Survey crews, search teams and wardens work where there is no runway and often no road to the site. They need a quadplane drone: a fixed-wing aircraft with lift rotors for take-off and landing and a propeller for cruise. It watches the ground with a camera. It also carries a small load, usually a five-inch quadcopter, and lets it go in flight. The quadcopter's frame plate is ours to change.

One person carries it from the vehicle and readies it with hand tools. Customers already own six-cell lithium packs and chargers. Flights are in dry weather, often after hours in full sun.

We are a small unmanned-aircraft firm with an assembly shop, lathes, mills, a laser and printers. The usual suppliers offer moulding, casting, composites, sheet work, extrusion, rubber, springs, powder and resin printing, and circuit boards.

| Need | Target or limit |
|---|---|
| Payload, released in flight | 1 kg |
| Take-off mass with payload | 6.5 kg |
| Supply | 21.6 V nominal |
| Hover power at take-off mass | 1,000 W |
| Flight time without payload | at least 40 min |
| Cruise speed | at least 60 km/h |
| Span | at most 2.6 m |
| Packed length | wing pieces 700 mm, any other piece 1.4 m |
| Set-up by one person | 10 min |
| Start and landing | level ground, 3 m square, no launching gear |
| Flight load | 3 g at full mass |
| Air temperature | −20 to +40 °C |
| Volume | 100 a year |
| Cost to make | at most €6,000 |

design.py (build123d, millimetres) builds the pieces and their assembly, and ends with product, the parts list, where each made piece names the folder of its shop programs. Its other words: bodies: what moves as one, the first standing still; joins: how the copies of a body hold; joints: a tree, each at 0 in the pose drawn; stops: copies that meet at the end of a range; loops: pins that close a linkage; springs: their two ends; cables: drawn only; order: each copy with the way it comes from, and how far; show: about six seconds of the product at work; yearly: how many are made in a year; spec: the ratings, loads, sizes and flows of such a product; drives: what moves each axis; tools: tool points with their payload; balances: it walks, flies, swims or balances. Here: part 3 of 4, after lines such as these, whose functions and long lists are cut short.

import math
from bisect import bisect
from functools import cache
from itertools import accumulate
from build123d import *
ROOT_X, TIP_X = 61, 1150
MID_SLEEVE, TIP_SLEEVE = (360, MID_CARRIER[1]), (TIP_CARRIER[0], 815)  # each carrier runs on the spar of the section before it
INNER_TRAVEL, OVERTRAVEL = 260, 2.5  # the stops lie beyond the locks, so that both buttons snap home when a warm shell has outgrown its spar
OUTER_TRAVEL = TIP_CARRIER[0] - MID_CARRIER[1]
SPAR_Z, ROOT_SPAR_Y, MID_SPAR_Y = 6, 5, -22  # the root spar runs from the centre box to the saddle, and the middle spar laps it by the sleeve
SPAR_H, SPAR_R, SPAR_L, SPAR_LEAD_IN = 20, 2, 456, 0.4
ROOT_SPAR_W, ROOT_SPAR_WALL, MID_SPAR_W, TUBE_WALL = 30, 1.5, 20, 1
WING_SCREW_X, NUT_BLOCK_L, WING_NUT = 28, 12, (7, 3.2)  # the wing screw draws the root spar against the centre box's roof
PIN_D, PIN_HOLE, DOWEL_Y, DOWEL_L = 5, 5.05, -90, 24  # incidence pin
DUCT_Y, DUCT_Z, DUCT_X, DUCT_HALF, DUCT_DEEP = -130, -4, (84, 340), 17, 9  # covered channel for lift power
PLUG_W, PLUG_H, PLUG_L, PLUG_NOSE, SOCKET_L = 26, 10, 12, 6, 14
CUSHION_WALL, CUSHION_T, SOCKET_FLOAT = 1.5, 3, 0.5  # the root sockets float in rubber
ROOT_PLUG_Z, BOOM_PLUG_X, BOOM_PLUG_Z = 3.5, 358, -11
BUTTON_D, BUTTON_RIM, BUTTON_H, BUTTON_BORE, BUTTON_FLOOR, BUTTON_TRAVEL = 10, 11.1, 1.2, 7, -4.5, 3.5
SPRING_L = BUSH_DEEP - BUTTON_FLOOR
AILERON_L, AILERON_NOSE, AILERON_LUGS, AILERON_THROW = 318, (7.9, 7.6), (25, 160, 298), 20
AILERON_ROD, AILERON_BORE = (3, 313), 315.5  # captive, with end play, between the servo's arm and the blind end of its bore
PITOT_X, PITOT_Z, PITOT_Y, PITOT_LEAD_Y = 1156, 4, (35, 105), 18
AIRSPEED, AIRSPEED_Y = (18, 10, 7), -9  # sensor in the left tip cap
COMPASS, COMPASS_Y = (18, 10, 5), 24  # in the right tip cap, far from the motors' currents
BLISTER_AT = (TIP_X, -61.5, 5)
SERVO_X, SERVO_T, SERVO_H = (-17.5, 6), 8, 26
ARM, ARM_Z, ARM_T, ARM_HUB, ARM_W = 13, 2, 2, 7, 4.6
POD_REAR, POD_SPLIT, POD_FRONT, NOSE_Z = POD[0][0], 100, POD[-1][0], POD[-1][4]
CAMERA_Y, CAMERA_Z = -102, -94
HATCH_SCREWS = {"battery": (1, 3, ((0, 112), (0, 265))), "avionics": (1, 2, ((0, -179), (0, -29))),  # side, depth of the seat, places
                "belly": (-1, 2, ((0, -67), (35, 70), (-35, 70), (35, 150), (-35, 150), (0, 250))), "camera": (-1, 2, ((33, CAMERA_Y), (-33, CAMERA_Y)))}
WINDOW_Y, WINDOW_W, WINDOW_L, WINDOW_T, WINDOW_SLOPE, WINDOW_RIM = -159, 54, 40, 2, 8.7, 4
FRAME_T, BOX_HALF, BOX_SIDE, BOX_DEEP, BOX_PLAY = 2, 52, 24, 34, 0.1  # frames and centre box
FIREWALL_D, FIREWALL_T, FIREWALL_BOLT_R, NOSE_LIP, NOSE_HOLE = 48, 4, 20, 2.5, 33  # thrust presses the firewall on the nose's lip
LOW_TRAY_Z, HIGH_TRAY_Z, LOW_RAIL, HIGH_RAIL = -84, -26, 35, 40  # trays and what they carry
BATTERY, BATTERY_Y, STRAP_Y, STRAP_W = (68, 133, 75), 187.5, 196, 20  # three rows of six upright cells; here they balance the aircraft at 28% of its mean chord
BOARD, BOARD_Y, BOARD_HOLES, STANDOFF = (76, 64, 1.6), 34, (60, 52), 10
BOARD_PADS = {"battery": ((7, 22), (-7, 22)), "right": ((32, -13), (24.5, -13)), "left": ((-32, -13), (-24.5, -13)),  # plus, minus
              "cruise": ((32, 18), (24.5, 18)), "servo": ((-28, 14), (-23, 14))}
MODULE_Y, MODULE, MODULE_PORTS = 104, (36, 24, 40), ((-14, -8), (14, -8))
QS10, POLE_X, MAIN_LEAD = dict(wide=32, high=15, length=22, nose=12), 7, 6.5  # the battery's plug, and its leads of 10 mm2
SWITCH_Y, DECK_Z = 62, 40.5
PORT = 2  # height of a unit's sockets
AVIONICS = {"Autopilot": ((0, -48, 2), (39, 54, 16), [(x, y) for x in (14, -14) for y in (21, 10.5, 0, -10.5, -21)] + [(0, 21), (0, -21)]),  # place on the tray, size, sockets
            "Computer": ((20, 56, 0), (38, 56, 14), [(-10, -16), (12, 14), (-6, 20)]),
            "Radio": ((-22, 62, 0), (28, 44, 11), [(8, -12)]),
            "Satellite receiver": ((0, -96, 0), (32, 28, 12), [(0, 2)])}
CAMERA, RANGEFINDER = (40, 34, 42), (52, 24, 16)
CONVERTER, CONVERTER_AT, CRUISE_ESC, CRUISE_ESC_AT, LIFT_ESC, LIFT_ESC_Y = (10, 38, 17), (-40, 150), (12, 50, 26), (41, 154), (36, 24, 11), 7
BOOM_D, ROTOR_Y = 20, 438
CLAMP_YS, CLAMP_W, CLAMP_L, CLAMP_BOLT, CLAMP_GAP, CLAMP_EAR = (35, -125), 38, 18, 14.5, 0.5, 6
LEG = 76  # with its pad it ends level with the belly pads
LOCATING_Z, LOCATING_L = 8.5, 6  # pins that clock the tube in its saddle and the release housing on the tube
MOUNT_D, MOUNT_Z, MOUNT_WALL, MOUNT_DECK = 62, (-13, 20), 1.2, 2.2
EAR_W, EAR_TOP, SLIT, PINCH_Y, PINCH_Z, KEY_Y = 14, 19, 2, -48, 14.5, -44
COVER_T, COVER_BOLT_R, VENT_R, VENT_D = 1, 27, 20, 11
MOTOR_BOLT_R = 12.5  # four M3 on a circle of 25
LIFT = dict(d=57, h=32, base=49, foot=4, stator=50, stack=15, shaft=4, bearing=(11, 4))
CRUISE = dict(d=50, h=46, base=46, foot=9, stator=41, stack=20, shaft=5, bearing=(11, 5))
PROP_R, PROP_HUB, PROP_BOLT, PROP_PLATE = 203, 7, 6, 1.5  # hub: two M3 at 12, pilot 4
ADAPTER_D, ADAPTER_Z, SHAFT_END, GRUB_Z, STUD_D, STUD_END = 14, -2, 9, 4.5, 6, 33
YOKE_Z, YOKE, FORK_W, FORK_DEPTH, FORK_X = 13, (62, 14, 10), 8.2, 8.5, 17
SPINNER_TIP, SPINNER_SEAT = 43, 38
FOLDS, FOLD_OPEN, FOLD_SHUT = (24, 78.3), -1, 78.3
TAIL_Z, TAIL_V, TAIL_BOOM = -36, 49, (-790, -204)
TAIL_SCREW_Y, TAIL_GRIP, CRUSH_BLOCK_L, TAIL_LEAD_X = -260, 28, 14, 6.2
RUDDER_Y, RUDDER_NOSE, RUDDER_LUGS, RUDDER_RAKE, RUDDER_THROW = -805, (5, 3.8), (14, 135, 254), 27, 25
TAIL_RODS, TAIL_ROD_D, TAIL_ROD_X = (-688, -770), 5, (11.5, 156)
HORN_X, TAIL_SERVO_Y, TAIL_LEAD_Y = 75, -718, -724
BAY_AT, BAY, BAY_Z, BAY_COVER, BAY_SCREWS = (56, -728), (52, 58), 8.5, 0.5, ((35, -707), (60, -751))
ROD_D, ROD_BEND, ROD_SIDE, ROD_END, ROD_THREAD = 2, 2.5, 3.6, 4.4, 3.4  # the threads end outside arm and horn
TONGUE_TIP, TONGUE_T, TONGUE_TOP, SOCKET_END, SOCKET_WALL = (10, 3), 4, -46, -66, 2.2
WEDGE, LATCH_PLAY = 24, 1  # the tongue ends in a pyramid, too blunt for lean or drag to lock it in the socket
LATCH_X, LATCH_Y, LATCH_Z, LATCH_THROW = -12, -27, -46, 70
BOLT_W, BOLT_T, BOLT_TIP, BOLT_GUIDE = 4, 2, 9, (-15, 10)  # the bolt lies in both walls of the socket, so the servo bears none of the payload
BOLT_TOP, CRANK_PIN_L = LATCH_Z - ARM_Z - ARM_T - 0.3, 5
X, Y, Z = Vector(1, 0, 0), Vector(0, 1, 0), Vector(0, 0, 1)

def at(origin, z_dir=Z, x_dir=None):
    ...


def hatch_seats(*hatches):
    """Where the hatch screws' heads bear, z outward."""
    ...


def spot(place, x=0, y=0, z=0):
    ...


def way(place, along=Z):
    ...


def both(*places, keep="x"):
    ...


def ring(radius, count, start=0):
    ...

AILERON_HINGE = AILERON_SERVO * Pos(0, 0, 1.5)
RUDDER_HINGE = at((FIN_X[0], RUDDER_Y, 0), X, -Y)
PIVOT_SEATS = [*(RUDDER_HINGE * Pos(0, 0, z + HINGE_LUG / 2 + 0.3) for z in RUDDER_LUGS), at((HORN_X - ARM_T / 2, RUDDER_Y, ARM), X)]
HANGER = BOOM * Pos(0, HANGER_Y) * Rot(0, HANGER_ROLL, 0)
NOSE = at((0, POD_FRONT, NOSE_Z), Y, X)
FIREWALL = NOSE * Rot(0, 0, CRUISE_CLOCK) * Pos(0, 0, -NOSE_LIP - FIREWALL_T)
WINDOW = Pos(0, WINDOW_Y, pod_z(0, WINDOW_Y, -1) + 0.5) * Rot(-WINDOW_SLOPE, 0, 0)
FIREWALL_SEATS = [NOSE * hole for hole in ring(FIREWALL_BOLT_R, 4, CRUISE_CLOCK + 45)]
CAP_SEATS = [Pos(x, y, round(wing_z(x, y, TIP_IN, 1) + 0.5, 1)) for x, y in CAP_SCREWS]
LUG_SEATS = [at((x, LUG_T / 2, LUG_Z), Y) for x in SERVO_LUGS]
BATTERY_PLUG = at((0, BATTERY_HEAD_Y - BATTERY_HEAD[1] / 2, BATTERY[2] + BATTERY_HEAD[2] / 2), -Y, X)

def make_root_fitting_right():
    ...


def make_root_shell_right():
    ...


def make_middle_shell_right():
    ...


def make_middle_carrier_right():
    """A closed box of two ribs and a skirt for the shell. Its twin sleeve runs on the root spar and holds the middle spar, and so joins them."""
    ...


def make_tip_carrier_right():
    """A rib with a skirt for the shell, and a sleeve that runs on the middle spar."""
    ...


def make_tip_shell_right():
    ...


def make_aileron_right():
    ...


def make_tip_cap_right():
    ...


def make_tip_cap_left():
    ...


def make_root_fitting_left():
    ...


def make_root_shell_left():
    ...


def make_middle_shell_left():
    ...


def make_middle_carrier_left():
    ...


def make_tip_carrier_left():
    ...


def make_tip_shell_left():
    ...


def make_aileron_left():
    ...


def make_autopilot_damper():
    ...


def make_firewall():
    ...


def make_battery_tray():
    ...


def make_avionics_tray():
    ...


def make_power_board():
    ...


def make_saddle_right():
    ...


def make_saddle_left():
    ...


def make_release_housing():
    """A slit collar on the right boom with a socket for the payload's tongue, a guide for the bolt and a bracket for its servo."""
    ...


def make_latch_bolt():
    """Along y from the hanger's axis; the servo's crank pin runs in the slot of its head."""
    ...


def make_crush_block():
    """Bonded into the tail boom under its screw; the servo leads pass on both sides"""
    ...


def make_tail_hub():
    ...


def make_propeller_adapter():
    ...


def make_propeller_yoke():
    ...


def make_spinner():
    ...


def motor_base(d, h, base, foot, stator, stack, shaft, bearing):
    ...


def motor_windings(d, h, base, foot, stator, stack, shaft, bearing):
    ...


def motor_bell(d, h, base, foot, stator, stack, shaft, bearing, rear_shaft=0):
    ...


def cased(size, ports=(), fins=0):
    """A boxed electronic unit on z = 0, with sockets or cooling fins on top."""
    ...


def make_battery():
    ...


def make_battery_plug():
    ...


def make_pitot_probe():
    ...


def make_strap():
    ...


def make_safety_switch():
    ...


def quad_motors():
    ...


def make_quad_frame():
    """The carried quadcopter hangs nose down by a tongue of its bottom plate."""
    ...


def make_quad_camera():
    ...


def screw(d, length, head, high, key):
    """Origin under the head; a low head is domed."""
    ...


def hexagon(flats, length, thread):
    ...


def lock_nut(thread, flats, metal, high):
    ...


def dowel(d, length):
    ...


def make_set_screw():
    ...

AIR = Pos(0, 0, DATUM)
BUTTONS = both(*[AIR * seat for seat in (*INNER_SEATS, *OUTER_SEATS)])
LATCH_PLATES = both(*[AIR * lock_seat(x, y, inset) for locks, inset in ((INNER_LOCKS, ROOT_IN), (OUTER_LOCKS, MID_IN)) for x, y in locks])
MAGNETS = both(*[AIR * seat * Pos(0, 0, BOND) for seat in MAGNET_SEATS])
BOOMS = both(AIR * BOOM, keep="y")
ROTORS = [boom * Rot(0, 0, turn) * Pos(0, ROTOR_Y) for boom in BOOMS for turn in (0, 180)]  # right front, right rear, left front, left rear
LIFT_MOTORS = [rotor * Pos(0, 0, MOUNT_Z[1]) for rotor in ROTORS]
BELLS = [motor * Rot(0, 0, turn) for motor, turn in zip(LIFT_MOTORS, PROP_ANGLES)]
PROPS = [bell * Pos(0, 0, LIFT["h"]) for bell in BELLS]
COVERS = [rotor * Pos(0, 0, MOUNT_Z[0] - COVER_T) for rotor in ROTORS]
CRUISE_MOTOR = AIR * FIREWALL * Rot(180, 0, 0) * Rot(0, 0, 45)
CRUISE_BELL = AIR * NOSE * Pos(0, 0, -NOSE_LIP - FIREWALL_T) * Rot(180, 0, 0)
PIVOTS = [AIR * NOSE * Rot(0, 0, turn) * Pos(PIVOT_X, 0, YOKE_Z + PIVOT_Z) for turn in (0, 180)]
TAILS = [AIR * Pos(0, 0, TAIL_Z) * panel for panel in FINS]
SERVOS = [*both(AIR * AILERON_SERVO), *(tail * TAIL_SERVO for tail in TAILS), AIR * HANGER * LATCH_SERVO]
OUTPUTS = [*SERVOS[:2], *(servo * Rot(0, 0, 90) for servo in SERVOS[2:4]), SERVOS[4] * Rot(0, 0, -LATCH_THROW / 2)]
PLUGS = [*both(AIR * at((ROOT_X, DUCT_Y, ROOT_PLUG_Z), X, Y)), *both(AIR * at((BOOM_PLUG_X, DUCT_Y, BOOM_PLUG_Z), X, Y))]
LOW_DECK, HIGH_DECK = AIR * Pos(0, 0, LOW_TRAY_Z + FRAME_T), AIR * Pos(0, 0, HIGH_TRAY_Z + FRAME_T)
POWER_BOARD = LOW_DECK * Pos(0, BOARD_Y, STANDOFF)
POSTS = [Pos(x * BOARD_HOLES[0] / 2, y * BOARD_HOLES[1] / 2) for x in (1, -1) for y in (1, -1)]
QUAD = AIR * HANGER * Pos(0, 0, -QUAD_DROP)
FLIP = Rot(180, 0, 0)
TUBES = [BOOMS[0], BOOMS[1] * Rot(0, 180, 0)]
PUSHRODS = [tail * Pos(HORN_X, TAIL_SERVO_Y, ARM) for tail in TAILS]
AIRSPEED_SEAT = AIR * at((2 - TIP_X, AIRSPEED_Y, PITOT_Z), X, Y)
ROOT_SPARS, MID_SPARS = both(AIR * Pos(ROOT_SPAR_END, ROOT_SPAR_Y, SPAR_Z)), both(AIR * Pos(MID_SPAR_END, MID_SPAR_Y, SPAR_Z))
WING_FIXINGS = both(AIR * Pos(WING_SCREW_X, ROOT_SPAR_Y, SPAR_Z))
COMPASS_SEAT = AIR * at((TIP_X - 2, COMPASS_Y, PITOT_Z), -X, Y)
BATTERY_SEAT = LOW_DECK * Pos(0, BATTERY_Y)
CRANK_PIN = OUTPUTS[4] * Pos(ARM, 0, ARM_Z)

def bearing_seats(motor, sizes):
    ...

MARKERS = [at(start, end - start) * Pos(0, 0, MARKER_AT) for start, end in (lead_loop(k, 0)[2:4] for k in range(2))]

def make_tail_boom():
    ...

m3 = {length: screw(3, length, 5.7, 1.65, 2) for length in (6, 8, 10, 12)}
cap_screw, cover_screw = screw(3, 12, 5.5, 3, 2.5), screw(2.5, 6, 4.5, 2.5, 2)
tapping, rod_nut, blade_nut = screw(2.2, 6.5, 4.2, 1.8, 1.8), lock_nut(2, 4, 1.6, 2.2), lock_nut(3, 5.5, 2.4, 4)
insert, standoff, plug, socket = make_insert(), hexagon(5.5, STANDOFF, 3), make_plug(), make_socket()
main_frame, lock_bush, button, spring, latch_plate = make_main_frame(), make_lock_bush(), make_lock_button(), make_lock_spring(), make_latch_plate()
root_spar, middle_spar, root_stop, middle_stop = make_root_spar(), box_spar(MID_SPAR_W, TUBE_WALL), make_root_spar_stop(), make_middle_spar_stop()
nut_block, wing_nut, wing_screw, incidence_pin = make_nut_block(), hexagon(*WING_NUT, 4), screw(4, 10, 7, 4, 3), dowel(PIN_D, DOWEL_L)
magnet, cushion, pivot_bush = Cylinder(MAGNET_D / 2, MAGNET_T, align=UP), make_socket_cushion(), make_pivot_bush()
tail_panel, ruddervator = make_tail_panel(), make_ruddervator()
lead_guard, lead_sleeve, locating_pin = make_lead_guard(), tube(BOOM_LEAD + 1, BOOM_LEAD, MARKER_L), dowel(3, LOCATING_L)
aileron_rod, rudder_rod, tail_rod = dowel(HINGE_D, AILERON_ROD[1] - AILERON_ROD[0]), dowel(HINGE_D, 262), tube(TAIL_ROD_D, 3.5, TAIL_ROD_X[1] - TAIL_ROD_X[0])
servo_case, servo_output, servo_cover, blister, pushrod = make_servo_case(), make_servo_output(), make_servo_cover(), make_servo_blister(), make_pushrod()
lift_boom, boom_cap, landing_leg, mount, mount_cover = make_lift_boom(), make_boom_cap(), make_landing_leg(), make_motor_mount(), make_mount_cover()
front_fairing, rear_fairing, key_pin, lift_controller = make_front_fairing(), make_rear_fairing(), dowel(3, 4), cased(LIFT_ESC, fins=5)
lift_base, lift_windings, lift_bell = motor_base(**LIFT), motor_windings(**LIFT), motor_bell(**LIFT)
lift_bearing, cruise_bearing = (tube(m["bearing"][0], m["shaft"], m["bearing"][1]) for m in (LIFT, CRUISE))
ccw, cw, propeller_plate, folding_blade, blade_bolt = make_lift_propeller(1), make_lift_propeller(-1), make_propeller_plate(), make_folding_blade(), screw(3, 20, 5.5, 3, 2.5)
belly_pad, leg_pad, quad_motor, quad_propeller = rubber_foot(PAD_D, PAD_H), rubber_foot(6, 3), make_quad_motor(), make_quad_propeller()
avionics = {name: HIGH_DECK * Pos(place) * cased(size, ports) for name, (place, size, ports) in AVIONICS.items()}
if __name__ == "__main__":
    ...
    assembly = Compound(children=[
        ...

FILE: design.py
        AIR * Pos(0, 0, LOW_TRAY_Z) * make_battery_tray(),  # Battery tray-1
        AIR * Pos(0, 0, HIGH_TRAY_Z) * make_avionics_tray(),  # Avionics tray-1
        POWER_BOARD * make_power_board(),  # Power board-1
        *[POWER_BOARD * post * Pos(0, 0, -STANDOFF) * standoff for post in POSTS],  # Standoff
        *[POWER_BOARD * post * Pos(0, 0, -STANDOFF - FRAME_T) * FLIP * m3[6] for post in POSTS],  # Board screw
        *[POWER_BOARD * post * Pos(0, 0, BOARD[2]) * m3[6] for post in POSTS],  # Board screw
        LOW_DECK * Pos(0, MODULE_Y) * cased(MODULE, MODULE_PORTS),  # Power module-1
        BATTERY_SEAT * BATTERY_PLUG * make_battery_plug(),  # Battery plug-1
        LOW_DECK * Pos(CONVERTER_AT) * cased(CONVERTER),  # Servo converter-1
        BATTERY_SEAT * make_battery(),  # Battery-1
        LOW_DECK * Pos(0, STRAP_Y) * make_strap(),  # Battery strap-1
        LOW_DECK * Pos(CRUISE_ESC_AT) * cased(CRUISE_ESC, fins=2),  # Cruise controller-1
        HIGH_DECK * Pos(AVIONICS["Autopilot"][0][:2]) * make_autopilot_damper(),  # Autopilot damper-1
        avionics["Autopilot"],  # Autopilot-1
        avionics["Computer"],  # Computer-1
        avionics["Radio"],  # Radio-1
        avionics["Satellite receiver"],  # Satellite receiver-1
        AIR * Pos(0, SWITCH_Y, DECK_Z) * make_safety_switch(),  # Safety switch-1
        AIR * Pos(0, SWITCH_Y, DECK_Z) * hexagon(10, 1.8, 7),  # Switch nut-1
        AIR * FIREWALL * Rot(0, 0, 45) * make_firewall(),  # Firewall-1
        *[AIR * seat * m3[6] for seat in FIREWALL_SEATS],  # Firewall screw
        CRUISE_MOTOR * motor_base(**CRUISE),  # Cruise motor base-1
        CRUISE_MOTOR * motor_windings(**CRUISE),  # Cruise motor windings-1
        *[seat * cruise_bearing for seat in bearing_seats(CRUISE_MOTOR, CRUISE)],  # Cruise motor bearing
        CRUISE_BELL * motor_bell(**CRUISE, rear_shaft=FIREWALL_T + NOSE_LIP + SHAFT_END),  # Cruise motor bell-1
        *[AIR * FIREWALL * Pos(0, 0, FIREWALL_T) * hole * m3[8] for hole in ring(MOTOR_BOLT_R, 4, 45)],  # Cruise motor screw
        AIR * NOSE * make_propeller_adapter(),  # Propeller adapter-1
        *[AIR * NOSE * at((side * ADAPTER_D / 2, 0, GRUB_Z), side * X) * make_set_screw() for side in (1, -1)],  # Set screw
        AIR * NOSE * Pos(0, 0, YOKE_Z) * make_propeller_yoke(),  # Propeller yoke-1
        AIR * NOSE * Pos(0, 0, YOKE_Z + YOKE[2]) * lock_nut(STUD_D, 10, 5.2, 7),  # Propeller nut-1
        *[pivot * Rot(0, fold, 0) * folding_blade for pivot, fold in zip(PIVOTS, FOLDS)],  # Folding blade
        *[pivot * at((0, -YOKE[1] / 2, 0), -Y) * blade_bolt for pivot in PIVOTS],  # Blade bolt
        *[pivot * at((0, YOKE[1] / 2, 0), Y, Z) * blade_nut for pivot in PIVOTS],  # Blade nut
        AIR * NOSE * make_spinner(),  # Spinner-1
        AIR * NOSE * Pos(0, 0, SPINNER_SEAT) * m3[10],  # Spinner screw-1
        AIR * make_root_fitting_right(),  # Root fitting right-1
        AIR * make_root_fitting_left(),  # Root fitting left-1
        AIR * make_root_shell_right(),  # Root shell right-1
        AIR * make_root_shell_left(),  # Root shell left-1
        AIR * make_middle_carrier_right(),  # Middle carrier right-1
        AIR * make_middle_carrier_left(),  # Middle carrier left-1
        AIR * make_middle_shell_right(),  # Middle shell right-1
        AIR * make_middle_shell_left(),  # Middle shell left-1
        AIR * make_tip_carrier_right(),  # Tip carrier right-1
        AIR * make_tip_carrier_left(),  # Tip carrier left-1
        AIR * make_tip_shell_right(),  # Tip shell right-1
        AIR * make_tip_shell_left(),  # Tip shell left-1
        AIR * make_aileron_right(),  # Aileron right-1
        AIR * make_aileron_left(),  # Aileron left-1
        AIR * make_tip_cap_right(),  # Tip cap right-1
        AIR * make_tip_cap_left(),  # Tip cap left-1
        *[place * root_spar for place in ROOT_SPARS],  # Root spar
        *[place * middle_spar for place in MID_SPARS],  # Middle spar
        *[place * Plane.YZ.location * root_stop for place in ROOT_SPARS],  # Root spar stop
        *[place * Plane.YZ.location * middle_stop for place in MID_SPARS],  # Middle spar stop
        *[place * magnet for place in MAGNETS],  # Stow magnet
        *[place * nut_block for place in WING_FIXINGS],  # Nut block
        *[place * Pos(0, 0, SPAR_H / 2 - ROOT_SPAR_WALL - WING_NUT[1]) * wing_nut for place in WING_FIXINGS],  # Spar nut
        *[place * incidence_pin for place in both(AIR * at((ROOT_X - DOWEL_L / 2, DOWEL_Y, SPAR_Z), X))],  # Incidence pin
        *[place * Pos(0, 0, BOX_SIDE / 2) * wing_screw for place in WING_FIXINGS],  # Wing screw
        *[place * plug for place in PLUGS],  # Plug
        *[place * socket for place in PLUGS],  # Socket
        *[place * Pos(0, 0, -CUSHION_T) * cushion for place in PLUGS[:2]],  # Socket cushion
        *[place * lock_bush for place in BUTTONS],  # Lock bush
        *[place * button for place in BUTTONS],  # Lock button
        *[place * Pos(0, 0, BUTTON_FLOOR) * spring for place in BUTTONS],  # Lock spring
        *[place * latch_plate for place in LATCH_PLATES],  # Latch plate
        *[place * aileron_rod for place in both(AIR * AILERON_HINGE * Pos(0, 0, AILERON_ROD[0]))],  # Aileron hinge rod
        *[place * tapping for place in both(*[AIR * seat for seat in CAP_SEATS])],  # Tip cap screw
        *[place * blister for place in both(AIR * at(BLISTER_AT, X, Y))],  # Servo blister
        AIR * at((-PITOT_X, PITOT_Y[0], PITOT_Z), Y) * make_pitot_probe(),  # Pitot probe-1
        AIRSPEED_SEAT * cased(AIRSPEED),  # Airspeed sensor-1
        COMPASS_SEAT * cased(COMPASS),  # Compass-1
        *[place * servo_case for place in SERVOS],  # Servo case
        *[place * servo_output for place in OUTPUTS],  # Servo output
        *[place * tapping for place in both(*[SERVOS[0] * seat for seat in LUG_SEATS])],  # Servo screw
        *[servo * seat * tapping for servo in SERVOS[2:] for seat in LUG_SEATS],  # Servo screw
        AIR * make_saddle_right(),  # Saddle right-1
        AIR * make_saddle_left(),  # Saddle left-1
        *[place * lift_boom for place in TUBES],  # Lift boom
        *[place * lead_guard for place in TUBES],  # Lead guard
        *[place * lead_sleeve for place in MARKERS],  # Lead sleeve
        *[place * Pos(0, 0, LOCATING_Z) * locating_pin for place in (*[boom * Pos(0, CLAMP_YS[0]) for boom in BOOMS], AIR * HANGER)],  # Locating pin
        *[boom * Pos(0, CLAMP_YS[0]) * landing_leg for boom in BOOMS],  # Landing leg
        *[boom * Pos(0, CLAMP_YS[0], -LEG) * leg_pad for boom in BOOMS],  # Leg pad
        *[boom * Pos(0, CLAMP_YS[1]) * boom_cap for boom in BOOMS],  # Boom cap
        *[boom * Pos(x * CLAMP_BOLT, y, CLAMP_GAP) * FLIP * insert for boom in BOOMS for y in CLAMP_YS for x in (1, -1)],  # Saddle insert
        *[boom * Pos(x * CLAMP_BOLT, y, -CLAMP_GAP - CLAMP_EAR) * FLIP * cap_screw for boom in BOOMS for y in CLAMP_YS for x in (1, -1)],  # Saddle screw
        *[rotor * mount for rotor in ROTORS],  # Motor mount
        *[rotor * at((EAR_W / 2, PINCH_Y, PINCH_Z), X) * cap_screw for rotor in ROTORS],  # Pinch screw
        *[rotor * Pos(0, KEY_Y, -BOOM_D / 2 - 2.5) * key_pin for rotor in ROTORS],  # Key pin
        *[rotor * front_fairing for rotor in ROTORS[::2]],  # Front fairing
        *[rotor * rear_fairing for rotor in ROTORS[1::2]],  # Rear fairing
        *[cover * mount_cover for cover in COVERS],  # Mount cover
        *[cover * hole * FLIP * cover_screw for cover in COVERS for hole in ring(COVER_BOLT_R, 3, 90)],  # Mount cover screw
        *[cover * Pos(0, LIFT_ESC_Y, COVER_T) * lift_controller for cover in COVERS],  # Lift controller
        *[motor * lift_base for motor in LIFT_MOTORS],  # Lift motor base
        *[motor * lift_windings for motor in LIFT_MOTORS],  # Lift motor windings
        *[seat * lift_bearing for motor in LIFT_MOTORS for seat in bearing_seats(motor, LIFT)],  # Lift motor bearing
        *[bell * lift_bell for bell in BELLS],  # Lift motor bell
        *[motor * hole * Pos(0, 0, -MOUNT_DECK) * FLIP * m3[6] for motor in LIFT_MOTORS for hole in ring(MOTOR_BOLT_R, 4)],  # Lift motor screw
        *[place * ccw for place in PROPS[::3]],  # Lift propeller CCW
        *[place * cw for place in PROPS[1:3]],  # Lift propeller CW
        *[place * Pos(0, 0, PROP_HUB) * propeller_plate for place in PROPS],  # Propeller plate
        *[place * hole * Pos(0, 0, PROP_HUB + PROP_PLATE) * m3[12] for place in PROPS for hole in ring(PROP_BOLT, 2)],  # Propeller screw
        AIR * Pos(0, 0, TAIL_Z) * make_tail_boom(),  # Tail boom-1
        AIR * Pos(0, TAIL_SCREW_Y, TAIL_Z) * make_crush_block(),  # Crush block-1
        AIR * Pos(0, TAIL_SCREW_Y, TAIL_Z + TAIL_GRIP / 2) * screw(4, 35, 7, 4, 3),  # Tail screw-1
        AIR * Pos(0, TAIL_SCREW_Y, TAIL_Z - TAIL_GRIP / 2) * FLIP * lock_nut(4, 7, 3.2, 5),  # Tail nut-1
        AIR * Pos(0, 0, TAIL_Z) * make_tail_hub(),  # Tail hub-1
        *[tail * at((TAIL_ROD_X[0], y, 0), X) * tail_rod for tail in TAILS for y in TAIL_RODS],  # Tail rod
        *[tail * tail_panel for tail in TAILS],  # Tail panel
        *[tail * ruddervator for tail in TAILS],  # Ruddervator
        *[tail * RUDDER_HINGE * Pos(0, 0, 6) * rudder_rod for tail in TAILS],  # Tail hinge rod
        *[tail * seat * pivot_bush for tail in TAILS for seat in PIVOT_SEATS],  # Pivot bush
        *[tail * Pos(*BAY_AT, BAY_Z + BAY_COVER / 2) * servo_cover for tail in TAILS],  # Servo cover
        *[tail * Pos(x, y, BAY_Z + BAY_COVER) * tapping for tail in TAILS for x, y in BAY_SCREWS],  # Servo cover screw
        *[place * pushrod for place in PUSHRODS],  # Pushrod
        *[place * at((-ARM_T / 2 - 0.2, y, 0), -X, Y) * rod_nut for place in PUSHRODS for y in (0, RUDDER_Y - TAIL_SERVO_Y)],  # Pushrod nut
        AIR * HANGER * make_release_housing(),  # Release housing-1
        AIR * HANGER * Pos(18, 0, CLAMP_EAR) * insert,  # Release insert-1
        AIR * HANGER * Pos(18, 0, -CLAMP_EAR) * FLIP * cap_screw,  # Release screw-1
        AIR * HANGER * Pos(0, 0, BOLT_TOP - BOLT_T) * make_latch_bolt(),  # Latch bolt-1
        CRANK_PIN * dowel(ROD_D, CRANK_PIN_L),  # Crank pin-1
        QUAD * make_quad_frame(),  # Quadcopter frame-1
        *[QUAD * place * quad_motor for place in quad_motors()],  # Quadcopter motor
        *[QUAD * place * Pos(0, 0, 18) * Rot(0, 0, turn) * quad_propeller for place, turn in zip(quad_motors(), (85, 90, 45, 80))],  # Quadcopter propeller
        QUAD * at((0, TONGUE_T / 2, 15), Y, X) * cased((35, 76, 36)),  # Quadcopter battery-1
        QUAD * Pos(0, -12, -86) * make_quad_camera(),  # Quadcopter camera-1
    ])


# ---------------------------------------------------------------- product

SIDES = ("right", "left")
CORNERS = ("right front", "right rear", "left front", "left rear")

LIFT_PROPELLERS = ("Lift propeller CCW-1", "Lift propeller CW-1", "Lift propeller CW-2", "Lift propeller CCW-2")
LOCK_NAMES = [f"{place} lock {side}" for side in SIDES for place in ("inner front", "inner rear", "outer front", "outer rear")]
TIP_SENSORS = (["Compass-1"], ["Pitot probe-1", "Airspeed sensor-1"])
LIFT_MOTOR = "brushless lift motor 5015 12N14P with two ball bearings, 400 KV, 25.2 V 33 A"
CRUISE_UNIT = "brushless cruise motor 4120 12N14P with two ball bearings and index sensor, 350 KV, 25.2 V 45 A"
SERVO = "digital wing servo 8 mm, metal gears 300:1, ball-raced, 7.4 V 1 A, 0.5 N m"
QUADCOPTER = "five-inch FPV quadcopter with hanger tongue"
ALU, STRONG_ALU, SHEET_ALU = "aluminium 6061-T6", "aluminium 7075-T6", "aluminium 5052-H32"
LAMINATE = "phenolic laminate"
WING_BLACK, POD_WHITE = "#1d1a18 plastic", "white plastic"


def copies(name, count, batch=0):
    """The names of one batch of that many copies."""
    return [f"{name}-{batch * count + k + 1}" for k in range(count)]


def made(material, finish, *names):
    return {name: {"folder": name.lower().replace(" ", "_"), "material": material, "finish": finish} for name in names}


def handed(*names):
    return [f"{name} {side}" for name in names for side in SIDES]


def unit(name, material, finish, grams, **more):
    return {"bought": name, "material": material, "finish": finish, "grams": grams, **more}


def standard(code, *names, **more):
    return {name: {"bought": code, **more} for name in names}


def tapped(holes, z0, z1):
    return [{"male": False, "d": 3, "pitch": 0.5, "from": spot(hole, z=z0), "to": spot(hole, z=z1)} for hole in holes]


PIECES = {
    **made("PA12", POD_WHITE, "Pod centre", "Pod nose", "Battery hatch", "Avionics hatch", "Spinner", "Front fairing", "Servo blister"),
    **made("PA12", "#55565c plastic", "Rear cone", "Tail hub"),
    **made("PA12", "#2c2d2e plastic", "Camera plate", "Rear fairing"),
    **made("PA12", WING_BLACK, *handed("Root fitting", "Root shell", "Middle carrier", "Middle shell")),
    **made("PA12", "black plastic", *handed("Tip carrier", "Tip shell", "Aileron", "Tip cap", "Saddle"), "Tail panel", "Ruddervator",
           "Belly hatch", "Landing leg", "Boom cap", "Release housing", "Crush block", "Lead guard", "Root spar stop", "Middle spar stop", "Nut block"),
    **made(LAMINATE, "black plastic", "Main frame", "Power tray", "Battery tray", "Avionics tray"),
    **made(ALU, "black anodised", "Motor mount", "Propeller yoke", "Propeller plate"),
    **made(ALU, "aluminium", "Centre box", "Firewall", "Lock bush"),
    **made(STRONG_ALU, "aluminium", "Propeller adapter"),
    **made(SHEET_ALU, "black anodised", "Mount cover", "Servo cover"),
    **made(SHEET_ALU, "white paint", "Latch plate"),
    **made("acrylic", "#17141a plastic", "Sensor window", "Camera window"),
    **made("foam", "black foam", "Camera damper", "Autopilot damper"),
    **made("acetal (POM)", "black plastic", "Lock button"),
    **made("stainless steel 304", "stainless steel", "Lock spring", "Latch bolt"),
    **made("brass C360", "brass", "Pivot bush"),
    **made("rubber EPDM", "black rubber", "Socket cushion"),
    **made("steel C45", "zinc steel", "Pushrod"),
    **made("FR4", "green plastic", "Power board"),
    "Lift motor base": unit(LIFT_MOTOR, "aluminium 7075", "black anodised", 23, threads=tapped(ring(MOTOR_BOLT_R, 4), 0, LIFT["foot"])),
    "Lift motor windings": unit(LIFT_MOTOR, "copper on silicon steel", "copper", 111),
    "Lift motor bearing": unit(LIFT_MOTOR, "stainless steel", "steel", 1.7),
    "Lift motor bell": unit(LIFT_MOTOR, "aluminium and steel", "grey anodised", 101, threads=tapped(ring(PROP_BOLT, 2), LIFT["h"], LIFT["h"] - 5)),
    "Cruise motor base": unit(CRUISE_UNIT, "aluminium 7075", "black anodised", 36, threads=tapped(ring(MOTOR_BOLT_R, 4), 0, CRUISE["foot"])),
    "Cruise motor windings": unit(CRUISE_UNIT, "copper on silicon steel", "copper", 142),
    "Cruise motor bearing": unit(CRUISE_UNIT, "stainless steel", "steel", 2),
    "Cruise motor bell": unit(CRUISE_UNIT, "aluminium and steel", "grey anodised", 118),
    "Lift controller": unit("brushless speed controller 6S 25.2 V 40 A, CAN", "aluminium", "black anodised", 22),
    "Cruise controller": unit("brushless speed controller 6S 25.2 V 60 A, with brake and propeller parking", "aluminium", "black anodised", 48),
    "Lift propeller CCW": unit("carbon propeller 16 x 5.4 inch, CCW", "carbon fibre", "#1c1d22 plastic", 28),
    "Lift propeller CW": unit("carbon propeller 16 x 5.4 inch, CW", "carbon fibre", "#1c1d22 plastic", 28),
    "Folding blade": unit("carbon folding propeller blade 16 x 8 inch, root 8, bolt 3", "carbon fibre", "#34343a plastic", 12),
    "Servo case": unit(SERVO, "aluminium", "aluminium", 9),
    "Servo output": unit(SERVO, "aluminium", "aluminium", 1),
    "Lift boom": unit("carbon tube 20 x 18, cut and drilled, 814 long", "carbon fibre", "black plastic", 75),
    "Tail boom": unit("carbon tube 20 x 18, cut and drilled, 586 long", "carbon fibre", "black plastic", 54),
    "Root spar": unit("carbon box tube 30 x 20 x 1.5, 0 and 45 degree plies, moulded outside, cut and drilled, 456 long", "carbon fibre", "black plastic", 97),
    "Middle spar": unit("carbon box tube 20 x 20 x 1, 0 and 45 degree plies, moulded outside, 456 long", "carbon fibre", "black plastic", 52),
    "Tail rod": unit("carbon tube 5 x 3.5, 144.5 long", "carbon fibre", "black plastic", 2.2),
    "Aileron hinge rod": unit("carbon rod 2 x 310", "carbon fibre", "black plastic", 1.5),
    "Tail hinge rod": unit("carbon rod 2 x 262", "carbon fibre", "black plastic", 1.3),
    "Battery": unit("lithium-ion battery pack 6S3P of 70 A 21700 cells, 21.6 V 12 Ah 210 A, with protection board, thermistor and QS10 socket", "lithium-ion cells", "#8c1c24 plastic", 1420),
    "Lead sleeve": unit("heat-shrink sleeve 6.4, 18 long", "polyolefin", "white plastic", 0.2),
    "Battery strap": unit("hook-and-loop strap 20 wide", "nylon webbing", "black fabric", 6, flexible=True),
    "Battery plug": unit("anti-spark battery plug, QS10, 2 poles, 180 A", "PA6", "black plastic", 28),
    "Power module": unit("power module 6S 200 A with 175 A fuse, current sensor and 5 V 5 A output", "aluminium", "black anodised", 60),
    "Servo converter": unit("step-down converter 25.2 V to 7.4 V 6 A", "FR4", "blue plastic", 12),
    "Autopilot": unit("autopilot 5 V 2.5 W with gyroscopes, accelerometers, barometer, CAN and 14 outputs", "ABS", "dark grey plastic", 42),
    "Computer": unit("image computer module 5 V 5 W with heat sink", "aluminium", "aluminium", 45),
    "Radio": unit("telemetry and control radio 5 V 2 W with built-in aerial", "ABS", "grey plastic", 20),
    "Satellite receiver": unit("satellite receiver 5 V 0.3 W with patch aerial", "ABS", "black plastic", 16),
    "Camera": unit("camera module 5 V 2 W with lens", "aluminium", "black anodised", 120),
    "Rangefinder": unit("laser rangefinder 5 V 0.5 W", "ABS", "black plastic", 14),
    "Pitot probe": unit("pitot-static probe 4 x 70", "aluminium", "aluminium", 2.2),
    "Compass": unit("three-axis compass sensor, 7.4 V 0.1 W, CAN", "ABS", "black plastic", 2),
    "Airspeed sensor": unit("differential pressure sensor 500 Pa, 7.4 V 0.1 W, CAN", "ABS", "black plastic", 2),
    "Plug": unit("keyed plug, 2 poles 75 A and 6 signal pins", "PA6", "#e8e0c8 plastic", 8),
    "Socket": unit("keyed socket, 2 poles 75 A and 6 signal pins", "PA6", "black plastic", 7),
    "Quadcopter frame": unit(QUADCOPTER, "carbon fibre", "black plastic", 165, prop=True),
    "Quadcopter motor": unit(QUADCOPTER, "aluminium", "#241a5c paint", 32, prop=True),
    "Quadcopter propeller": unit(QUADCOPTER, "PC", "#5a3aa0 plastic", 4, prop=True),
    "Quadcopter battery": unit(QUADCOPTER, "lithium cells", "#26262a plastic", 200, prop=True),
    "Quadcopter camera": unit(QUADCOPTER, "ABS", "#7a2a22 plastic", 20, prop=True),
    # Screws in metal threads get medium threadlocker, but for those of the hatches, wings and saddles, which are undone in the field; no join lists it
    **standard("ISO7380 M3x6", "Board screw", "Hatch screw", "Firewall screw", "Lift motor screw"),
    **standard("ISO7380 M3x8", "Box screw", "Cone screw", "Cruise motor screw"),
    **standard("ISO7380 M3x10", "Spinner screw"),
    **standard("ISO7380 M3x12", "Propeller screw"),
    **standard("ISO4762 M3x12", "Saddle screw", "Pinch screw", "Release screw"),
    **standard("ISO4762 M4x10", "Wing screw"),
    **standard("ISO4032 M4", "Spar nut"),
    **standard("MAGNET 10x3", "Stow magnet"),
    **standard("ISO2338 2x5", "Crank pin"),
    **standard("ISO4762 M4x35", "Tail screw"),
    **standard("ISO10511 M2", "Pushrod nut"),
    **standard("ISO10511 M3", "Blade nut"),
    **standard("ISO10511 M4", "Tail nut"),
    **standard("ISO4762 M2.5x6", "Mount cover screw"),
    **standard("TAPPING 2.2x6.5", "Servo screw", "Tip cap screw", "Servo cover screw"),
    **standard("INSERT M3x4", "Hatch insert", "Cone insert", "Saddle insert", "Release insert"),
    **standard("ISO4026 M4x5", "Set screw"),
    **standard("ISO7040 M6", "Propeller nut"),
    **standard("ISO2338 3x6", "Locating pin"),
    **standard("ISO2338 3x4", "Key pin"),
    **standard("ISO2338 5x24", "Incidence pin"),
    **standard("FOOT 16x6", "Belly pad"),
    **standard("FOOT 6x3", "Leg pad"),
    "Blade bolt": unit("blade bolt M3 x 20 with plain shank, class 12.9", "alloy steel", "blackened steel", 1.5,
                       threads=[{"male": True, "d": 3, "pitch": 0.5, "from": [0, 0, -12.5], "to": [0, 0, -20]}]),
    "Safety switch": unit("latching safety switch M7, 5 V", "PA6", "black plastic", 3, threads=[{"male": True, "d": 7, "pitch": 0.75, "from": [0, 0, -4], "to": [0, 0, 3]}]),
    "Switch nut": unit("thin nut M7 x 0.75", "brass", "nickel", 0.7, threads=[{"male": False, "d": 7, "pitch": 0.75, "from": [0, 0, 0], "to": [0, 0, 1.8]}]),
    "Standoff": unit("brass board spacer M3 x 10, tapped through", "brass", "brass", 1.7, threads=tapped([Pos()], 0, STANDOFF)),
}
PIECES["Pushrod"]["threads"] = [{"male": True, "d": ROD_D, "pitch": 0.4, "from": [-ROD_END, y, 0], "to": [ROD_THREAD - ROD_END, y, 0]} for y in (0, RUDDER_Y - TAIL_SERVO_Y)]

BODIES = {"airframe": []}
JOINTS, STOPS, LOOPS, SPRINGS, DRIVES, JOINS, ORDER = [], [], [], [], [], [], []


def joint(name, kind, on, pieces, place, along=Z, **more):
    """A body of that name, and the joint that it moves on."""
    BODIES[name] = pieces
    JOINTS.append({"name": name, "type": kind, "on": on, "moves": name, "at": place.position, "axis": way(place, along), **more})


def stops(name, *ends):
    STOPS.extend({"joint": name, "at": value, "between": pair} for value, *pair in ends)


def servo_drive(name, number):
    DRIVES.append({"joint": name, "by": [f"Servo case-{number}", f"Servo output-{number}"], "rated": 0.17, "peak": 0.5, "speed": 400, "brake": False})


def join(how, host, *pieces):
    JOINS.extend([piece, host, how] for piece in pieces)


def put(pieces, comes=None, travel=30, **more):
    return {"put": [pieces] if isinstance(pieces, str) else pieces, **({} if comes is None else {"from": comes, "travel": travel}), **more}


def group(name, *steps):
    return {"group": name, "steps": list(steps)}


# Lift rotors: 0.024 N m an ampere, 25 A for good and 33 A at the peak, where the controllers hold them; 32 N at 6600 rpm take at most 21 V, and 36 N at 7000 rpm 22.6 V
for k, corner in enumerate(CORNERS):
    joint(f"rotor {corner}", "hinge", "airframe", [f"Lift motor bell-{k + 1}", LIFT_PROPELLERS[k], f"Propeller plate-{k + 1}", *copies("Propeller screw", 2, k)], LIFT_MOTORS[k])
    DRIVES.append({"joint": f"rotor {corner}", "by": [f"Lift motor windings-{k + 1}", f"Lift motor bell-{k + 1}"], "rated": 0.6, "peak": 0.78, "speed": 42000, "brake": False})

# Cruise propeller: 0.027 N m an ampere, 30 A for good and 40 A at full throttle, 7500 rpm. Its spin throws the blades open;
# for hover and landing the controller parks the yoke level by the motor's index sensor, so that no blade hangs below the belly
BLADES_OPEN = {f"blade {side}": FOLD_OPEN - fold for side, fold in zip(SIDES, FOLDS)}
joint("cruise propeller", "hinge", "airframe", ["Cruise motor bell-1", "Propeller adapter-1", *copies("Set screw", 2), "Propeller yoke-1", "Propeller nut-1",
                                                *copies("Blade bolt", 2), *copies("Blade nut", 2), "Spinner-1", "Spinner screw-1"], CRUISE_BELL, -Z, after=BLADES_OPEN)
DRIVES.append({"joint": "cruise propeller", "by": ["Cruise motor windings-1", "Cruise motor bell-1"], "rated": 0.8, "peak": 1.05, "speed": 45000, "brake": False})
for k, side in enumerate(SIDES):
    ends = [FOLD_OPEN - FOLDS[k], FOLD_SHUT - FOLDS[k]]
    joint(f"blade {side}", "hinge", "cruise propeller", [f"Folding blade-{k + 1}"], PIVOTS[k], Y, range=ends, holds_by="load")
    stops(f"blade {side}", (ends[0], f"Folding blade-{k + 1}", "Propeller yoke-1"), (ends[1], f"Folding blade-{k + 1}", "Pod nose-1"))

# Wing slides with their locks, ailerons and ruddervators
for k, side in enumerate(SIDES):
    n, middle, tip, locks = k + 1, f"middle section {side}", f"tip section {side}", LOCK_NAMES[4 * k:4 * k + 4]
    magnets = copies("Stow magnet", 4, k)
    joint(middle, "slide", "airframe", [f"Middle carrier {side}-1", f"Middle shell {side}-1", f"Middle spar-{n}", f"Middle spar stop-{n}", *magnets[1:3],
                                        *copies("Lock bush", 2, 2 * k), *copies("Lock spring", 2, 2 * k), *copies("Latch plate", 2, 2 * k + 1)],
          both(AIR * at((sum(MID_SLEEVE) / 2, ROOT_SPAR_Y, SPAR_Z), -X))[k], range=[-OVERTRAVEL, INNER_TRAVEL], after=dict.fromkeys(locks[:2], BUTTON_TRAVEL))
    stops(middle, (-OVERTRAVEL, f"Middle carrier {side}-1", f"Root spar stop-{n}"), (INNER_TRAVEL, f"Middle carrier {side}-1", f"Root fitting {side}-1"))
    joint(tip, "slide", middle, [f"Tip carrier {side}-1", f"Tip shell {side}-1", f"Tip cap {side}-1", *copies("Tip cap screw", 2, k), magnets[3], f"Servo case-{n}", f"Servo blister-{n}",
                                 *copies("Servo screw", 2, k), *copies("Lock bush", 2, 2 * k + 1), *copies("Lock spring", 2, 2 * k + 1), *TIP_SENSORS[k]],
          both(AIR * at((sum(TIP_SLEEVE) / 2, MID_SPAR_Y, SPAR_Z), -X))[k], range=[-OVERTRAVEL, OUTER_TRAVEL], after=dict.fromkeys(locks[2:], BUTTON_TRAVEL))
    stops(tip, (-OVERTRAVEL, f"Tip carrier {side}-1", f"Middle spar stop-{n}"), (OUTER_TRAVEL, f"Tip carrier {side}-1", f"Middle carrier {side}-1"))
    for i, lock in enumerate(locks):
        number, seat, (section, part) = 4 * k + i + 1, BUTTONS[4 * k + i], ((middle, "Middle"), (tip, "Tip"))[i // 2]
        joint(lock, "slide", section, [f"Lock button-{number}"], seat, range=[0, BUTTON_TRAVEL])
        stops(lock, (0, f"Lock button-{number}", f"Lock bush-{number}"), (BUTTON_TRAVEL, f"Lock button-{number}", f"{part} carrier {side}-1"))
        SPRINGS.append({"copy": f"Lock spring-{number}", "from": [section, spot(seat, z=BUTTON_FLOOR + SPRING_L)], "to": [lock, spot(seat, z=BUTTON_FLOOR)]})
    joint(f"aileron {side}", "hinge", tip, [f"Aileron {side}-1", f"Aileron hinge rod-{n}", f"Servo output-{n}"], SERVOS[k], range=[-AILERON_THROW, AILERON_THROW])
    servo_drive(f"aileron {side}", n)
    joint(f"ruddervator {side}", "hinge", "airframe", [f"Ruddervator-{n}", *copies("Pivot bush", 4, k)], TAILS[k] * RUDDER_HINGE * Pos(0, 0, RUDDER_LUGS[1]), range=[-RUDDER_THROW, RUDDER_THROW])
    joint(f"tail servo {side}", "hinge", "airframe", [f"Servo output-{n + 2}"], SERVOS[k + 2])
    joint(f"pushrod {side}", "hinge", f"tail servo {side}", [f"Pushrod-{n}", *copies("Pushrod nut", 2, k)], TAILS[k] * at((HORN_X, TAIL_SERVO_Y, ARM), X))
    horn = TAILS[k] * at((HORN_X, RUDDER_Y, ARM), X)
    LOOPS.append({"between": [f"pushrod {side}", f"ruddervator {side}"], "at": horn.position, "axis": way(horn)})
    servo_drive(f"ruddervator {side}", n + 2)  # through the pushrod, one to one

# Payload: the servo's crank draws the bolt out of the tongue's eye, and the quadcopter drops. It hangs below the legs, so a laden start is made from a trestle
QUAD_PIECES = ["Quadcopter frame-1", *copies("Quadcopter motor", 4), *copies("Quadcopter propeller", 4), "Quadcopter battery-1", "Quadcopter camera-1"]
joint("payload latch", "hinge", "airframe", ["Servo output-5", "Crank pin-1"], SERVOS[4], range=[0, LATCH_THROW])
servo_drive("payload latch", 5)
joint("latch bolt", "slide", "airframe", ["Latch bolt-1"], AIR * HANGER * Pos(0, BOLT_GUIDE[0] + 4, BOLT_TOP - BOLT_T / 2), -Y)
LOOPS.append({"between": ["latch bolt", "payload latch"], "type": "slot", "at": spot(CRANK_PIN, z=ARM_T + BOLT_T / 2), "axis": way(CRANK_PIN), "along": way(HANGER, X)})
joint("payload", "slide", "airframe", QUAD_PIECES, AIR * HANGER * Pos(0, 0, SOCKET_END + 10), -Z, range=[-LATCH_PLAY, 40],
      after={"payload latch": LATCH_THROW}, comes_out=True, lifted=True, holds_by=["Latch bolt-1", "Quadcopter frame-1"])
stops("payload", (-LATCH_PLAY, "Quadcopter frame-1", "Release housing-1"))  # it swings plumb as it leaves the socket

# Pod
HATCH_INSERTS = list(zip(copies("Hatch insert", 12), hatch_seats(*HATCH_SCREWS)))


def inserts_in(nose, side):
    return [name for name, seat in HATCH_INSERTS if (seat.position.Y > POD_SPLIT) == nose and way(seat).Z * side > 0]


join("press", "Pod centre-1", *inserts_in(False, 1), *inserts_in(False, -1))
join("press", "Pod nose-1", *inserts_in(True, 1), *inserts_in(True, -1))
join("press", "Rear cone-1", *copies("Cone insert", 4))
join("glue", "Pod centre-1", "Pod nose-1", *copies("Main frame", 2), "Power tray-1", "Avionics tray-1", "Sensor window-1", "Rangefinder-1", *copies("Socket cushion", 2))
join("glue", "Pod nose-1", "Battery tray-1", "Avionics tray-1")
join("glue", "Battery tray-1", "Cruise controller-1", "Power module-1", "Servo converter-1")
join("glue", "Avionics tray-1", "Autopilot damper-1", "Computer-1", "Radio-1", "Satellite receiver-1")
join("glue", "Autopilot damper-1", "Autopilot-1")
join("glue", "Camera plate-1", "Camera window-1", "Camera damper-1")
join("glue", "Camera damper-1", "Camera-1")
join("glue", "Belly hatch-1", *copies("Belly pad", 4))
join("tie", "Battery-1", "Battery strap-1")  # closed by hook and loop
join("tie", "Battery tray-1", "Battery strap-1")
join("press", "Battery-1", "Battery plug-1")
ORDER += [
    put("Pod centre-1"), put(inserts_in(False, 1), Z), put(inserts_in(False, -1), -Z),
    *[put(f"{part}-{n}", out) for n, out in ((1, X), (2, -X)) for part in ("Socket cushion", "Socket")],
    group("cone", put("Rear cone-1"), put(copies("Cone insert", 4), Y)), put("@cone", -Y), put(copies("Cone screw", 4), Y),
    put("Sensor window-1", -way(WINDOW)), put("Rangefinder-1", Z, 150),
    group("avionics", put("Avionics tray-1"), put(["Autopilot damper-1", "Satellite receiver-1"], Z), put("Autopilot-1", Z)),
    put("@avionics", Y, 230),
    group("power", put("Power tray-1"), put(copies("Standoff", 4), Z), put(copies("Board screw", 4), -Z),
          put("Power board-1", Z), put(copies("Board screw", 4, 1), Z)),
    put("@power", Y, 190),
    group("centre box", put("Centre box-1"), put("Main frame-1", Y), put(copies("Box screw", 4), Y), put("Main frame-2", -Y), put(copies("Box screw", 4, 1), -Y)),
    put("@centre box", Y, 130), put("Safety switch-1", path=[Z * -20, Y * 60]), put("Switch nut-1", Z), put(["Computer-1", "Radio-1"], path=[Z * 5, Y * 90]),
    group("cruise drive", put(["Cruise motor base-1", "Cruise motor windings-1", *copies("Cruise motor bearing", 2), "Cruise motor bell-1"]),
          put("Firewall-1", Y), put(copies("Cruise motor screw", 4), Y)),
    group("nose", put("Pod nose-1"), put(inserts_in(True, 1), Z), put(inserts_in(True, -1), -Z), put("Battery tray-1", -Y, 170),
          put(["Cruise controller-1", "Servo converter-1"], Z, 130), put("Power module-1", -Y, 40)),
    put("@nose", Y, 40), put("@cruise drive", path=[Y * -70, Z * 120]), put(copies("Firewall screw", 4), Y),
]

# Tail. Each hinge rod is bonded in its inner lug only; at the other two it is waxed, so that the glue sets as a close seat in which the panel can grow and shrink
join("glue", "Tail hub-1", "Tail boom-1", *copies("Tail rod", 4), *copies("Tail panel", 2))
join("glue", "Tail boom-1", "Crush block-1")
TAIL_STEPS = [put("Tail boom-1"), put("Crush block-1", Y, 80), put("Tail hub-1", -Y, 210)]
for k, (side, panel) in enumerate(zip(SIDES, TAILS)):
    out, left = way(panel, X), way(panel)
    join("glue", f"Tail panel-{k + 1}", *copies("Tail rod", 2, k), f"Tail hinge rod-{k + 1}")
    join("glue", f"Ruddervator-{k + 1}", *copies("Pivot bush", 4, k))
    TAIL_STEPS += [group(f"flap {side}", put(f"Ruddervator-{k + 1}"), put(copies("Pivot bush", 4, k), path=[out * -3, Y * 20])),
                   put(copies("Tail rod", 2, k), out), put(f"Tail panel-{k + 1}", out, 150), put(f"@flap {side}", -Y), put(f"Tail hinge rod-{k + 1}", out, 280),
                   put([f"Servo case-{k + 3}", f"Servo output-{k + 3}"], left), put(copies("Servo screw", 2, k + 2), left), put(f"Servo cover-{k + 1}", left),
                   put(copies("Servo cover screw", 2, k), left), put(f"Pushrod-{k + 1}", path=[out * 8, left * 20]), put(copies("Pushrod nut", 2, k), path=[out * -6, left * 20])]
ORDER += [group("tail", *TAIL_STEPS), put("@tail", -Y, 90), put("Tail nut-1", -Z), put("Tail screw-1", Z, 60)]

# Wings: the skeleton first, then the shells from the tip, with the lock seats plugged. The locks go in from outside once the glue has set.
# The glue of the incidence pin and the root plug sets with the wing on the pod, which aligns them. Tip cap, servo, aileron and its lead come out again
for k, (side, out) in enumerate(zip(SIDES, (X, -X))):
    n, inboard, above, magnets = k + 1, way(SERVOS[k]), way(both(SERVOS[0] * LUG_SEATS[0])[k]), copies("Stow magnet", 4, k)
    join("glue", f"Socket cushion-{n}", f"Socket-{n}")
    join("glue", f"Root fitting {side}-1", f"Root spar-{n}", f"Incidence pin-{n}", f"Plug-{n}", f"Root shell {side}-1", magnets[0])
    join("glue", f"Root spar-{n}", f"Nut block-{n}", f"Root spar stop-{n}")
    join("glue", f"Root shell {side}-1", f"Saddle {side}-1", f"Socket-{n + 2}", *copies("Latch plate", 2, 2 * k))
    join("glue", f"Middle carrier {side}-1", f"Middle shell {side}-1", f"Middle spar-{n}", *magnets[1:3])
    join("press", f"Middle carrier {side}-1", *copies("Lock bush", 2, 2 * k))
    join("glue", f"Middle spar-{n}", f"Middle spar stop-{n}")
    join("glue", f"Middle shell {side}-1", *copies("Latch plate", 2, 2 * k + 1))
    join("glue", f"Tip carrier {side}-1", f"Tip shell {side}-1", magnets[3])
    join("press", f"Tip carrier {side}-1", *copies("Lock bush", 2, 2 * k + 1))
    join("glue", f"Tip cap {side}-1", f"Servo blister-{n}", *TIP_SENSORS[k])
    join("glue", f"Saddle {side}-1", f"Locating pin-{n}")
    join("press", f"Saddle {side}-1", *copies("Saddle insert", 4, k))
    ORDER += [
        group(f"nut {side}", put(f"Nut block-{n}"), put(f"Spar nut-{n}", Z)),
        group(f"wing {side}", put(f"Root fitting {side}-1"), put(f"Root spar-{n}", out, 150), put(f"@nut {side}", -out, 40), put([f"Incidence pin-{n}", f"Plug-{n}"], -out, 60),
              put(f"Middle carrier {side}-1", out, 120), put(f"Root spar stop-{n}", out), put(f"Middle spar-{n}", out, 120), put(f"Tip carrier {side}-1", out, 100),
              put(f"Middle spar stop-{n}", out), put(magnets[::2], out), put(magnets[1::2], -out),
              put(f"Tip shell {side}-1", out, 90), put(f"Middle shell {side}-1", out, 720), put(f"Root shell {side}-1", out, 1020),
              *[put(f"Lock {part}-{i + 1}", -way(BUTTONS[i])) for i in range(4 * k, 4 * k + 4) for part in ("spring", "button", "bush")],
              put(f"Saddle {side}-1", out, 700), put([*copies("Saddle insert", 4, k), f"Locating pin-{n}"], -way(BOOMS[k])),
              put(copies("Latch plate", 4, k), -Z), put(f"Socket-{n + 2}", path=[out * 20, Z * -40]),
              put(f"Aileron {side}-1", path=[way(SERVOS[k], X) * 2, above * 40]), put(f"Aileron hinge rod-{n}", -inboard, 320)),
        group(f"tip {side}", put(f"Tip cap {side}-1"), put([f"Servo case-{n}", f"Servo output-{n}"], inboard, 45), put(copies("Servo screw", 2, k), above),
              put(f"Servo blister-{n}", out), *[put("Pitot probe-1", Y, 60)] * k, put(TIP_SENSORS[k][-1], -out, 50)),
        put(f"@wing {side}", out, 70), put(f"@tip {side}", out, 20), put(copies("Tip cap screw", 2, k), Z), put(f"Wing screw-{n}", Z, 60),
    ]

# Lift booms
join("clamp", "Lift boom-1", "Release housing-1")
join("press", "Release housing-1", "Release insert-1")
join("glue", "Release housing-1", "Locating pin-3")
join("glue", "Servo output-5", "Crank pin-1")
for k, (side, boom) in enumerate(zip(SIDES, BOOMS)):
    n, up, ahead = k + 1, way(boom), way(boom, Y)
    join("glue", f"Lift boom-{n}", f"Front fairing-{n}", f"Rear fairing-{n}", f"Lead guard-{n}")
    join("clamp", f"Lift boom-{n}", *copies("Motor mount", 2, k), f"Landing leg-{n}", f"Boom cap-{n}")
    join("glue", f"Landing leg-{n}", f"Leg pad-{n}")
    join("press", f"Socket-{n + 2}", f"Plug-{n + 2}")
    steps = [put(f"Lift boom-{n}"), put(f"Lead guard-{n}", way(TUBES[k], -X))]
    if side == "right":
        steps += [put("Release housing-1", ahead, 420), put(["Release insert-1", "Locating pin-3"], way(HANGER)), put("Release screw-1", -way(HANGER)),
                  put(["Servo case-5", "Servo output-5"], path=[ahead * -20, Z * -60]), put(copies("Servo screw", 2, 4), -ahead)]
    steps += [put(f"Front fairing-{n}", ahead, 130), put(f"Rear fairing-{n}", -ahead, 130)]
    for i in (2 * k, 2 * k + 1):
        join("press", f"Motor mount-{i + 1}", f"Key pin-{i + 1}")
        join("glue", f"Mount cover-{i + 1}", f"Lift controller-{i + 1}")
        steps += [put(f"Motor mount-{i + 1}", way(ROTORS[i], Y), 40), put(f"Key pin-{i + 1}", -up), put(f"Pinch screw-{i + 1}", way(ROTORS[i], X)),
                  put([f"Lift motor base-{i + 1}", f"Lift motor windings-{i + 1}", *copies("Lift motor bearing", 2, i), f"Lift motor bell-{i + 1}"], up),
                  put(copies("Lift motor screw", 4, i), -up, 45), put(f"Lift controller-{i + 1}", -up), put(f"Mount cover-{i + 1}", -up), put(copies("Mount cover screw", 3, i), -up)]
    ORDER += [group(f"boom {side}", *steps), put(f"@boom {side}", -up, 80), put([f"Landing leg-{n}", f"Boom cap-{n}"], -up), put(copies("Saddle screw", 4, k), -up),
              put(f"Leg pad-{n}", -up), put(f"Lead sleeve-{n}", -way(MARKERS[k])), put(f"Plug-{n + 2}", path=[way(PLUGS[k + 2]) * 10, Z * -40])]

# Battery, hatches, propellers and payload
ORDER += [
    put("Battery-1", Z, 130), put("Battery strap-1", in_place="wound"), put("Battery plug-1", path=[Y * -16, Z * 70]),
    group("camera", put("Camera plate-1"), put("Camera window-1", -Z), put("Camera damper-1", Z), put("Camera-1", Z)), put("@camera", -Z, 70),
    put(["Battery hatch-1", "Avionics hatch-1"], Z, 70), put("Belly hatch-1", -Z), put(copies("Hatch screw", 12)[:4], Z), put(copies("Hatch screw", 12)[4:], -Z),
    put(copies("Belly pad", 4), -Z),
    put("Propeller adapter-1", Y), put("Set screw-1", X), put("Set screw-2", -X),
    group("folding propeller", put("Propeller yoke-1"), put("Folding blade-1", -Y), put("Folding blade-2", -Y),
          *[put(f"Blade {part}-{k + 1}", way(pivot, Y) * side) for k, pivot in enumerate(PIVOTS) for part, side in (("bolt", -1), ("nut", 1))]),
    put("@folding propeller", Y, 200), put("Propeller nut-1", Y), put("Spinner-1", Y, 50), put("Spinner screw-1", Y),
    *[put(pieces, way(PROPS[k])) for k in range(4) for pieces in (LIFT_PROPELLERS[k], f"Propeller plate-{k + 1}", copies("Propeller screw", 2, k))],
    put(QUAD_PIECES, -way(HANGER), 40), put("Latch bolt-1", way(HANGER, -Y), 60), put("Crank pin-1", path=[way(HANGER) * -10, way(HANGER, -Y) * 40]),
]

RED, BLACK = "#a01820 rubber", "black rubber"
CABLES = []


def cable(d, finish, *corners, bend=4, body=lambda point: "airframe"):
    """A lead through corners, rounded to bend times its diameter; plain triples are taken from the chord plane."""
    points = [c if isinstance(c, Vector) else spot(AIR, *c) for c in corners]
    runs = [(b - a).normalized() for a, b in zip(points, points[1:])]
    through = [(points[0], runs[0])]
    for corner, before, after in zip(points[1:], runs, runs[1:]):
        half = math.radians(before.get_angle(after)) / 2
        reach = max(bend * d * math.tan(half), 3)
        crown = corner + (after - before).normalized() * reach * math.tan(half / 2)
        through += [(corner - before * reach, before), (crown, (before + after).normalized()), (corner + after * reach, after)]
    through.append((points[-1], runs[-1]))
    kept = [a for a, b in zip(through, through[1:]) if (b[0] - a[0]).dot(a[1]) > 0.05] + through[-1:]
    CABLES.append({"d": d, "finish": finish, "through": [[body(point), point, run] for point, run in kept]})


def port(name, number, rise=0):
    place, size, ports = AVIONICS[name]
    return spot(HIGH_DECK * Pos(place), *ports[number], size[2] + PORT + rise)


def module_port(number, rise=0):
    return spot(LOW_DECK * Pos(0, MODULE_Y), *MODULE_PORTS[number], MODULE[2] + PORT + rise)


def pad(name, pole, rise=0):
    return spot(POWER_BOARD, *BOARD_PADS[name][pole], BOARD[2] + rise)


def under_tray(number, z):
    """From a socket of the autopilot over its edge, and down through the tray to z."""
    top = port("Autopilot", number, 9)
    x = math.copysign(31, top.X)
    return port("Autopilot", number), top, Vector(x, top.Y, top.Z), (x, top.Y, z)


def over_box(number):
    """From a socket of the autopilot up to the frames' notches above the centre box."""
    foot = port("Autopilot", number)
    return foot, (foot.X, foot.Y, OVER_BOX)


def servo_lead(k):
    """The last stretch of an aileron servo's lead."""
    return [spot(SERVOS[k], x, 0, -20) + Z for x in (SERVO_X[0] - 16, SERVO_X[0])]


DECK, OVER_BOX = LOW_TRAY_Z + FRAME_T, 24
for pole, (sign, colour) in enumerate(((1, RED), (-1, BLACK))):
    terminal = spot(BATTERY_SEAT * BATTERY_PLUG, POLE_X * sign, 0, -QS10["nose"])
    cable(MAIN_LEAD, colour, terminal, Vector(terminal.X, MODULE_Y + 4, terminal.Z), (terminal.X, MODULE_Y + 4, DECK + MODULE[2]), bend=3.3)  # battery lead
    cable(MAIN_LEAD, colour, (terminal.X, MODULE_Y - MODULE[1] / 2, DECK + STANDOFF + BOARD[2] + 23), pad("battery", pole, 23), pad("battery", pole), bend=3.3)  # main feed
    cable(3.5, colour, pad("cruise", pole), pad("cruise", pole, 15), (41 + 3 * sign, 105, -62), (41 + 3 * sign, CRUISE_ESC_AT[1] - CRUISE_ESC[1] / 2, -62))  # cruise feed
    cable(1.6, colour, pad("servo", pole), pad("servo", pole, 12), (-40 - 2 * sign, 110, -68), (-40 - 2 * sign, CONVERTER_AT[1] - CONVERTER[1] / 2, -68))  # converter feed
    for side, s in zip(SIDES, (1, -1)):
        top, y = pad(side, pole, 17), DUCT_Y + 6 * sign
        cable(4.8, colour, pad(side, pole), top, Vector(top.X, y, top.Z), (top.X, y, ROOT_PLUG_Z), (s * (ROOT_X - SOCKET_L), y, ROOT_PLUG_Z), bend=3.1)  # wing feed, 6 mm2
for d, shift in ((2.6, 4), (2.6, 1.2), (2.6, -1.6), (1.6, -4)):  # the cruise motor's three phases and its index sensor
    cable(d, BLACK, *[(x, y, z - shift) for x, y, z in ((41, CRUISE_ESC_AT[1] + CRUISE_ESC[1] / 2, -64), (41, 212, -64), (37.5, 257, -34))],
          *[spot(AIR * FIREWALL, r, shift, z) for r, z in ((29, -20), (29, -3), (15.5, -3))], bend=3.3)
cable(2, BLACK, *over_box(10), (0, SWITCH_Y - 0.3, OVER_BOX))  # safety switch
cable(2, BLACK, *under_tray(1, -40), (45.5, 135, -40), (45.5, 135, DECK + CRUISE_ESC[2]))  # cruise signal
cable(2, BLACK, *under_tray(8, -34), module_port(0, 11), module_port(0))  # 5 V, voltage and current signals
COMPUTER_FEED = (module_port(1), module_port(1, 44), port("Computer", 2, 12), port("Computer", 2))
for shift, colour in ((0.8, RED), (-0.8, BLACK)):
    cable(1.6, colour, *[corner + X * shift for corner in COMPUTER_FEED])  # 5 V
cable(2, RED, *under_tray(6, -40), (-40, 140, -40), (-40, 140, DECK + CONVERTER[2]))  # servo rail
for number, name in ((0, "Computer"), (5, "Radio")):
    socket_top = port(name, 0)
    cable(2, BLACK, *over_box(number), (socket_top.X, socket_top.Y, OVER_BOX), socket_top)
cable(2, BLACK, port("Autopilot", 11), port("Autopilot", 11, 9), port("Satellite receiver", 0, 15), port("Satellite receiver", 0))
cable(2, BLACK, port("Computer", 1), port("Computer", 1, 9), (50, 70, 1), (50, 70, -41), (0, CAMERA_Y, -41), (0, CAMERA_Y, CAMERA_Z + CAMERA[2] + PORT))  # camera
cable(2, BLACK, *under_tray(3, -32), (-10, -140, -32), *[spot(AIR * WINDOW, -20, 0, WINDOW_RIM + RANGEFINDER[2] + PORT + rise) for rise in (16, 0)])  # rangefinder
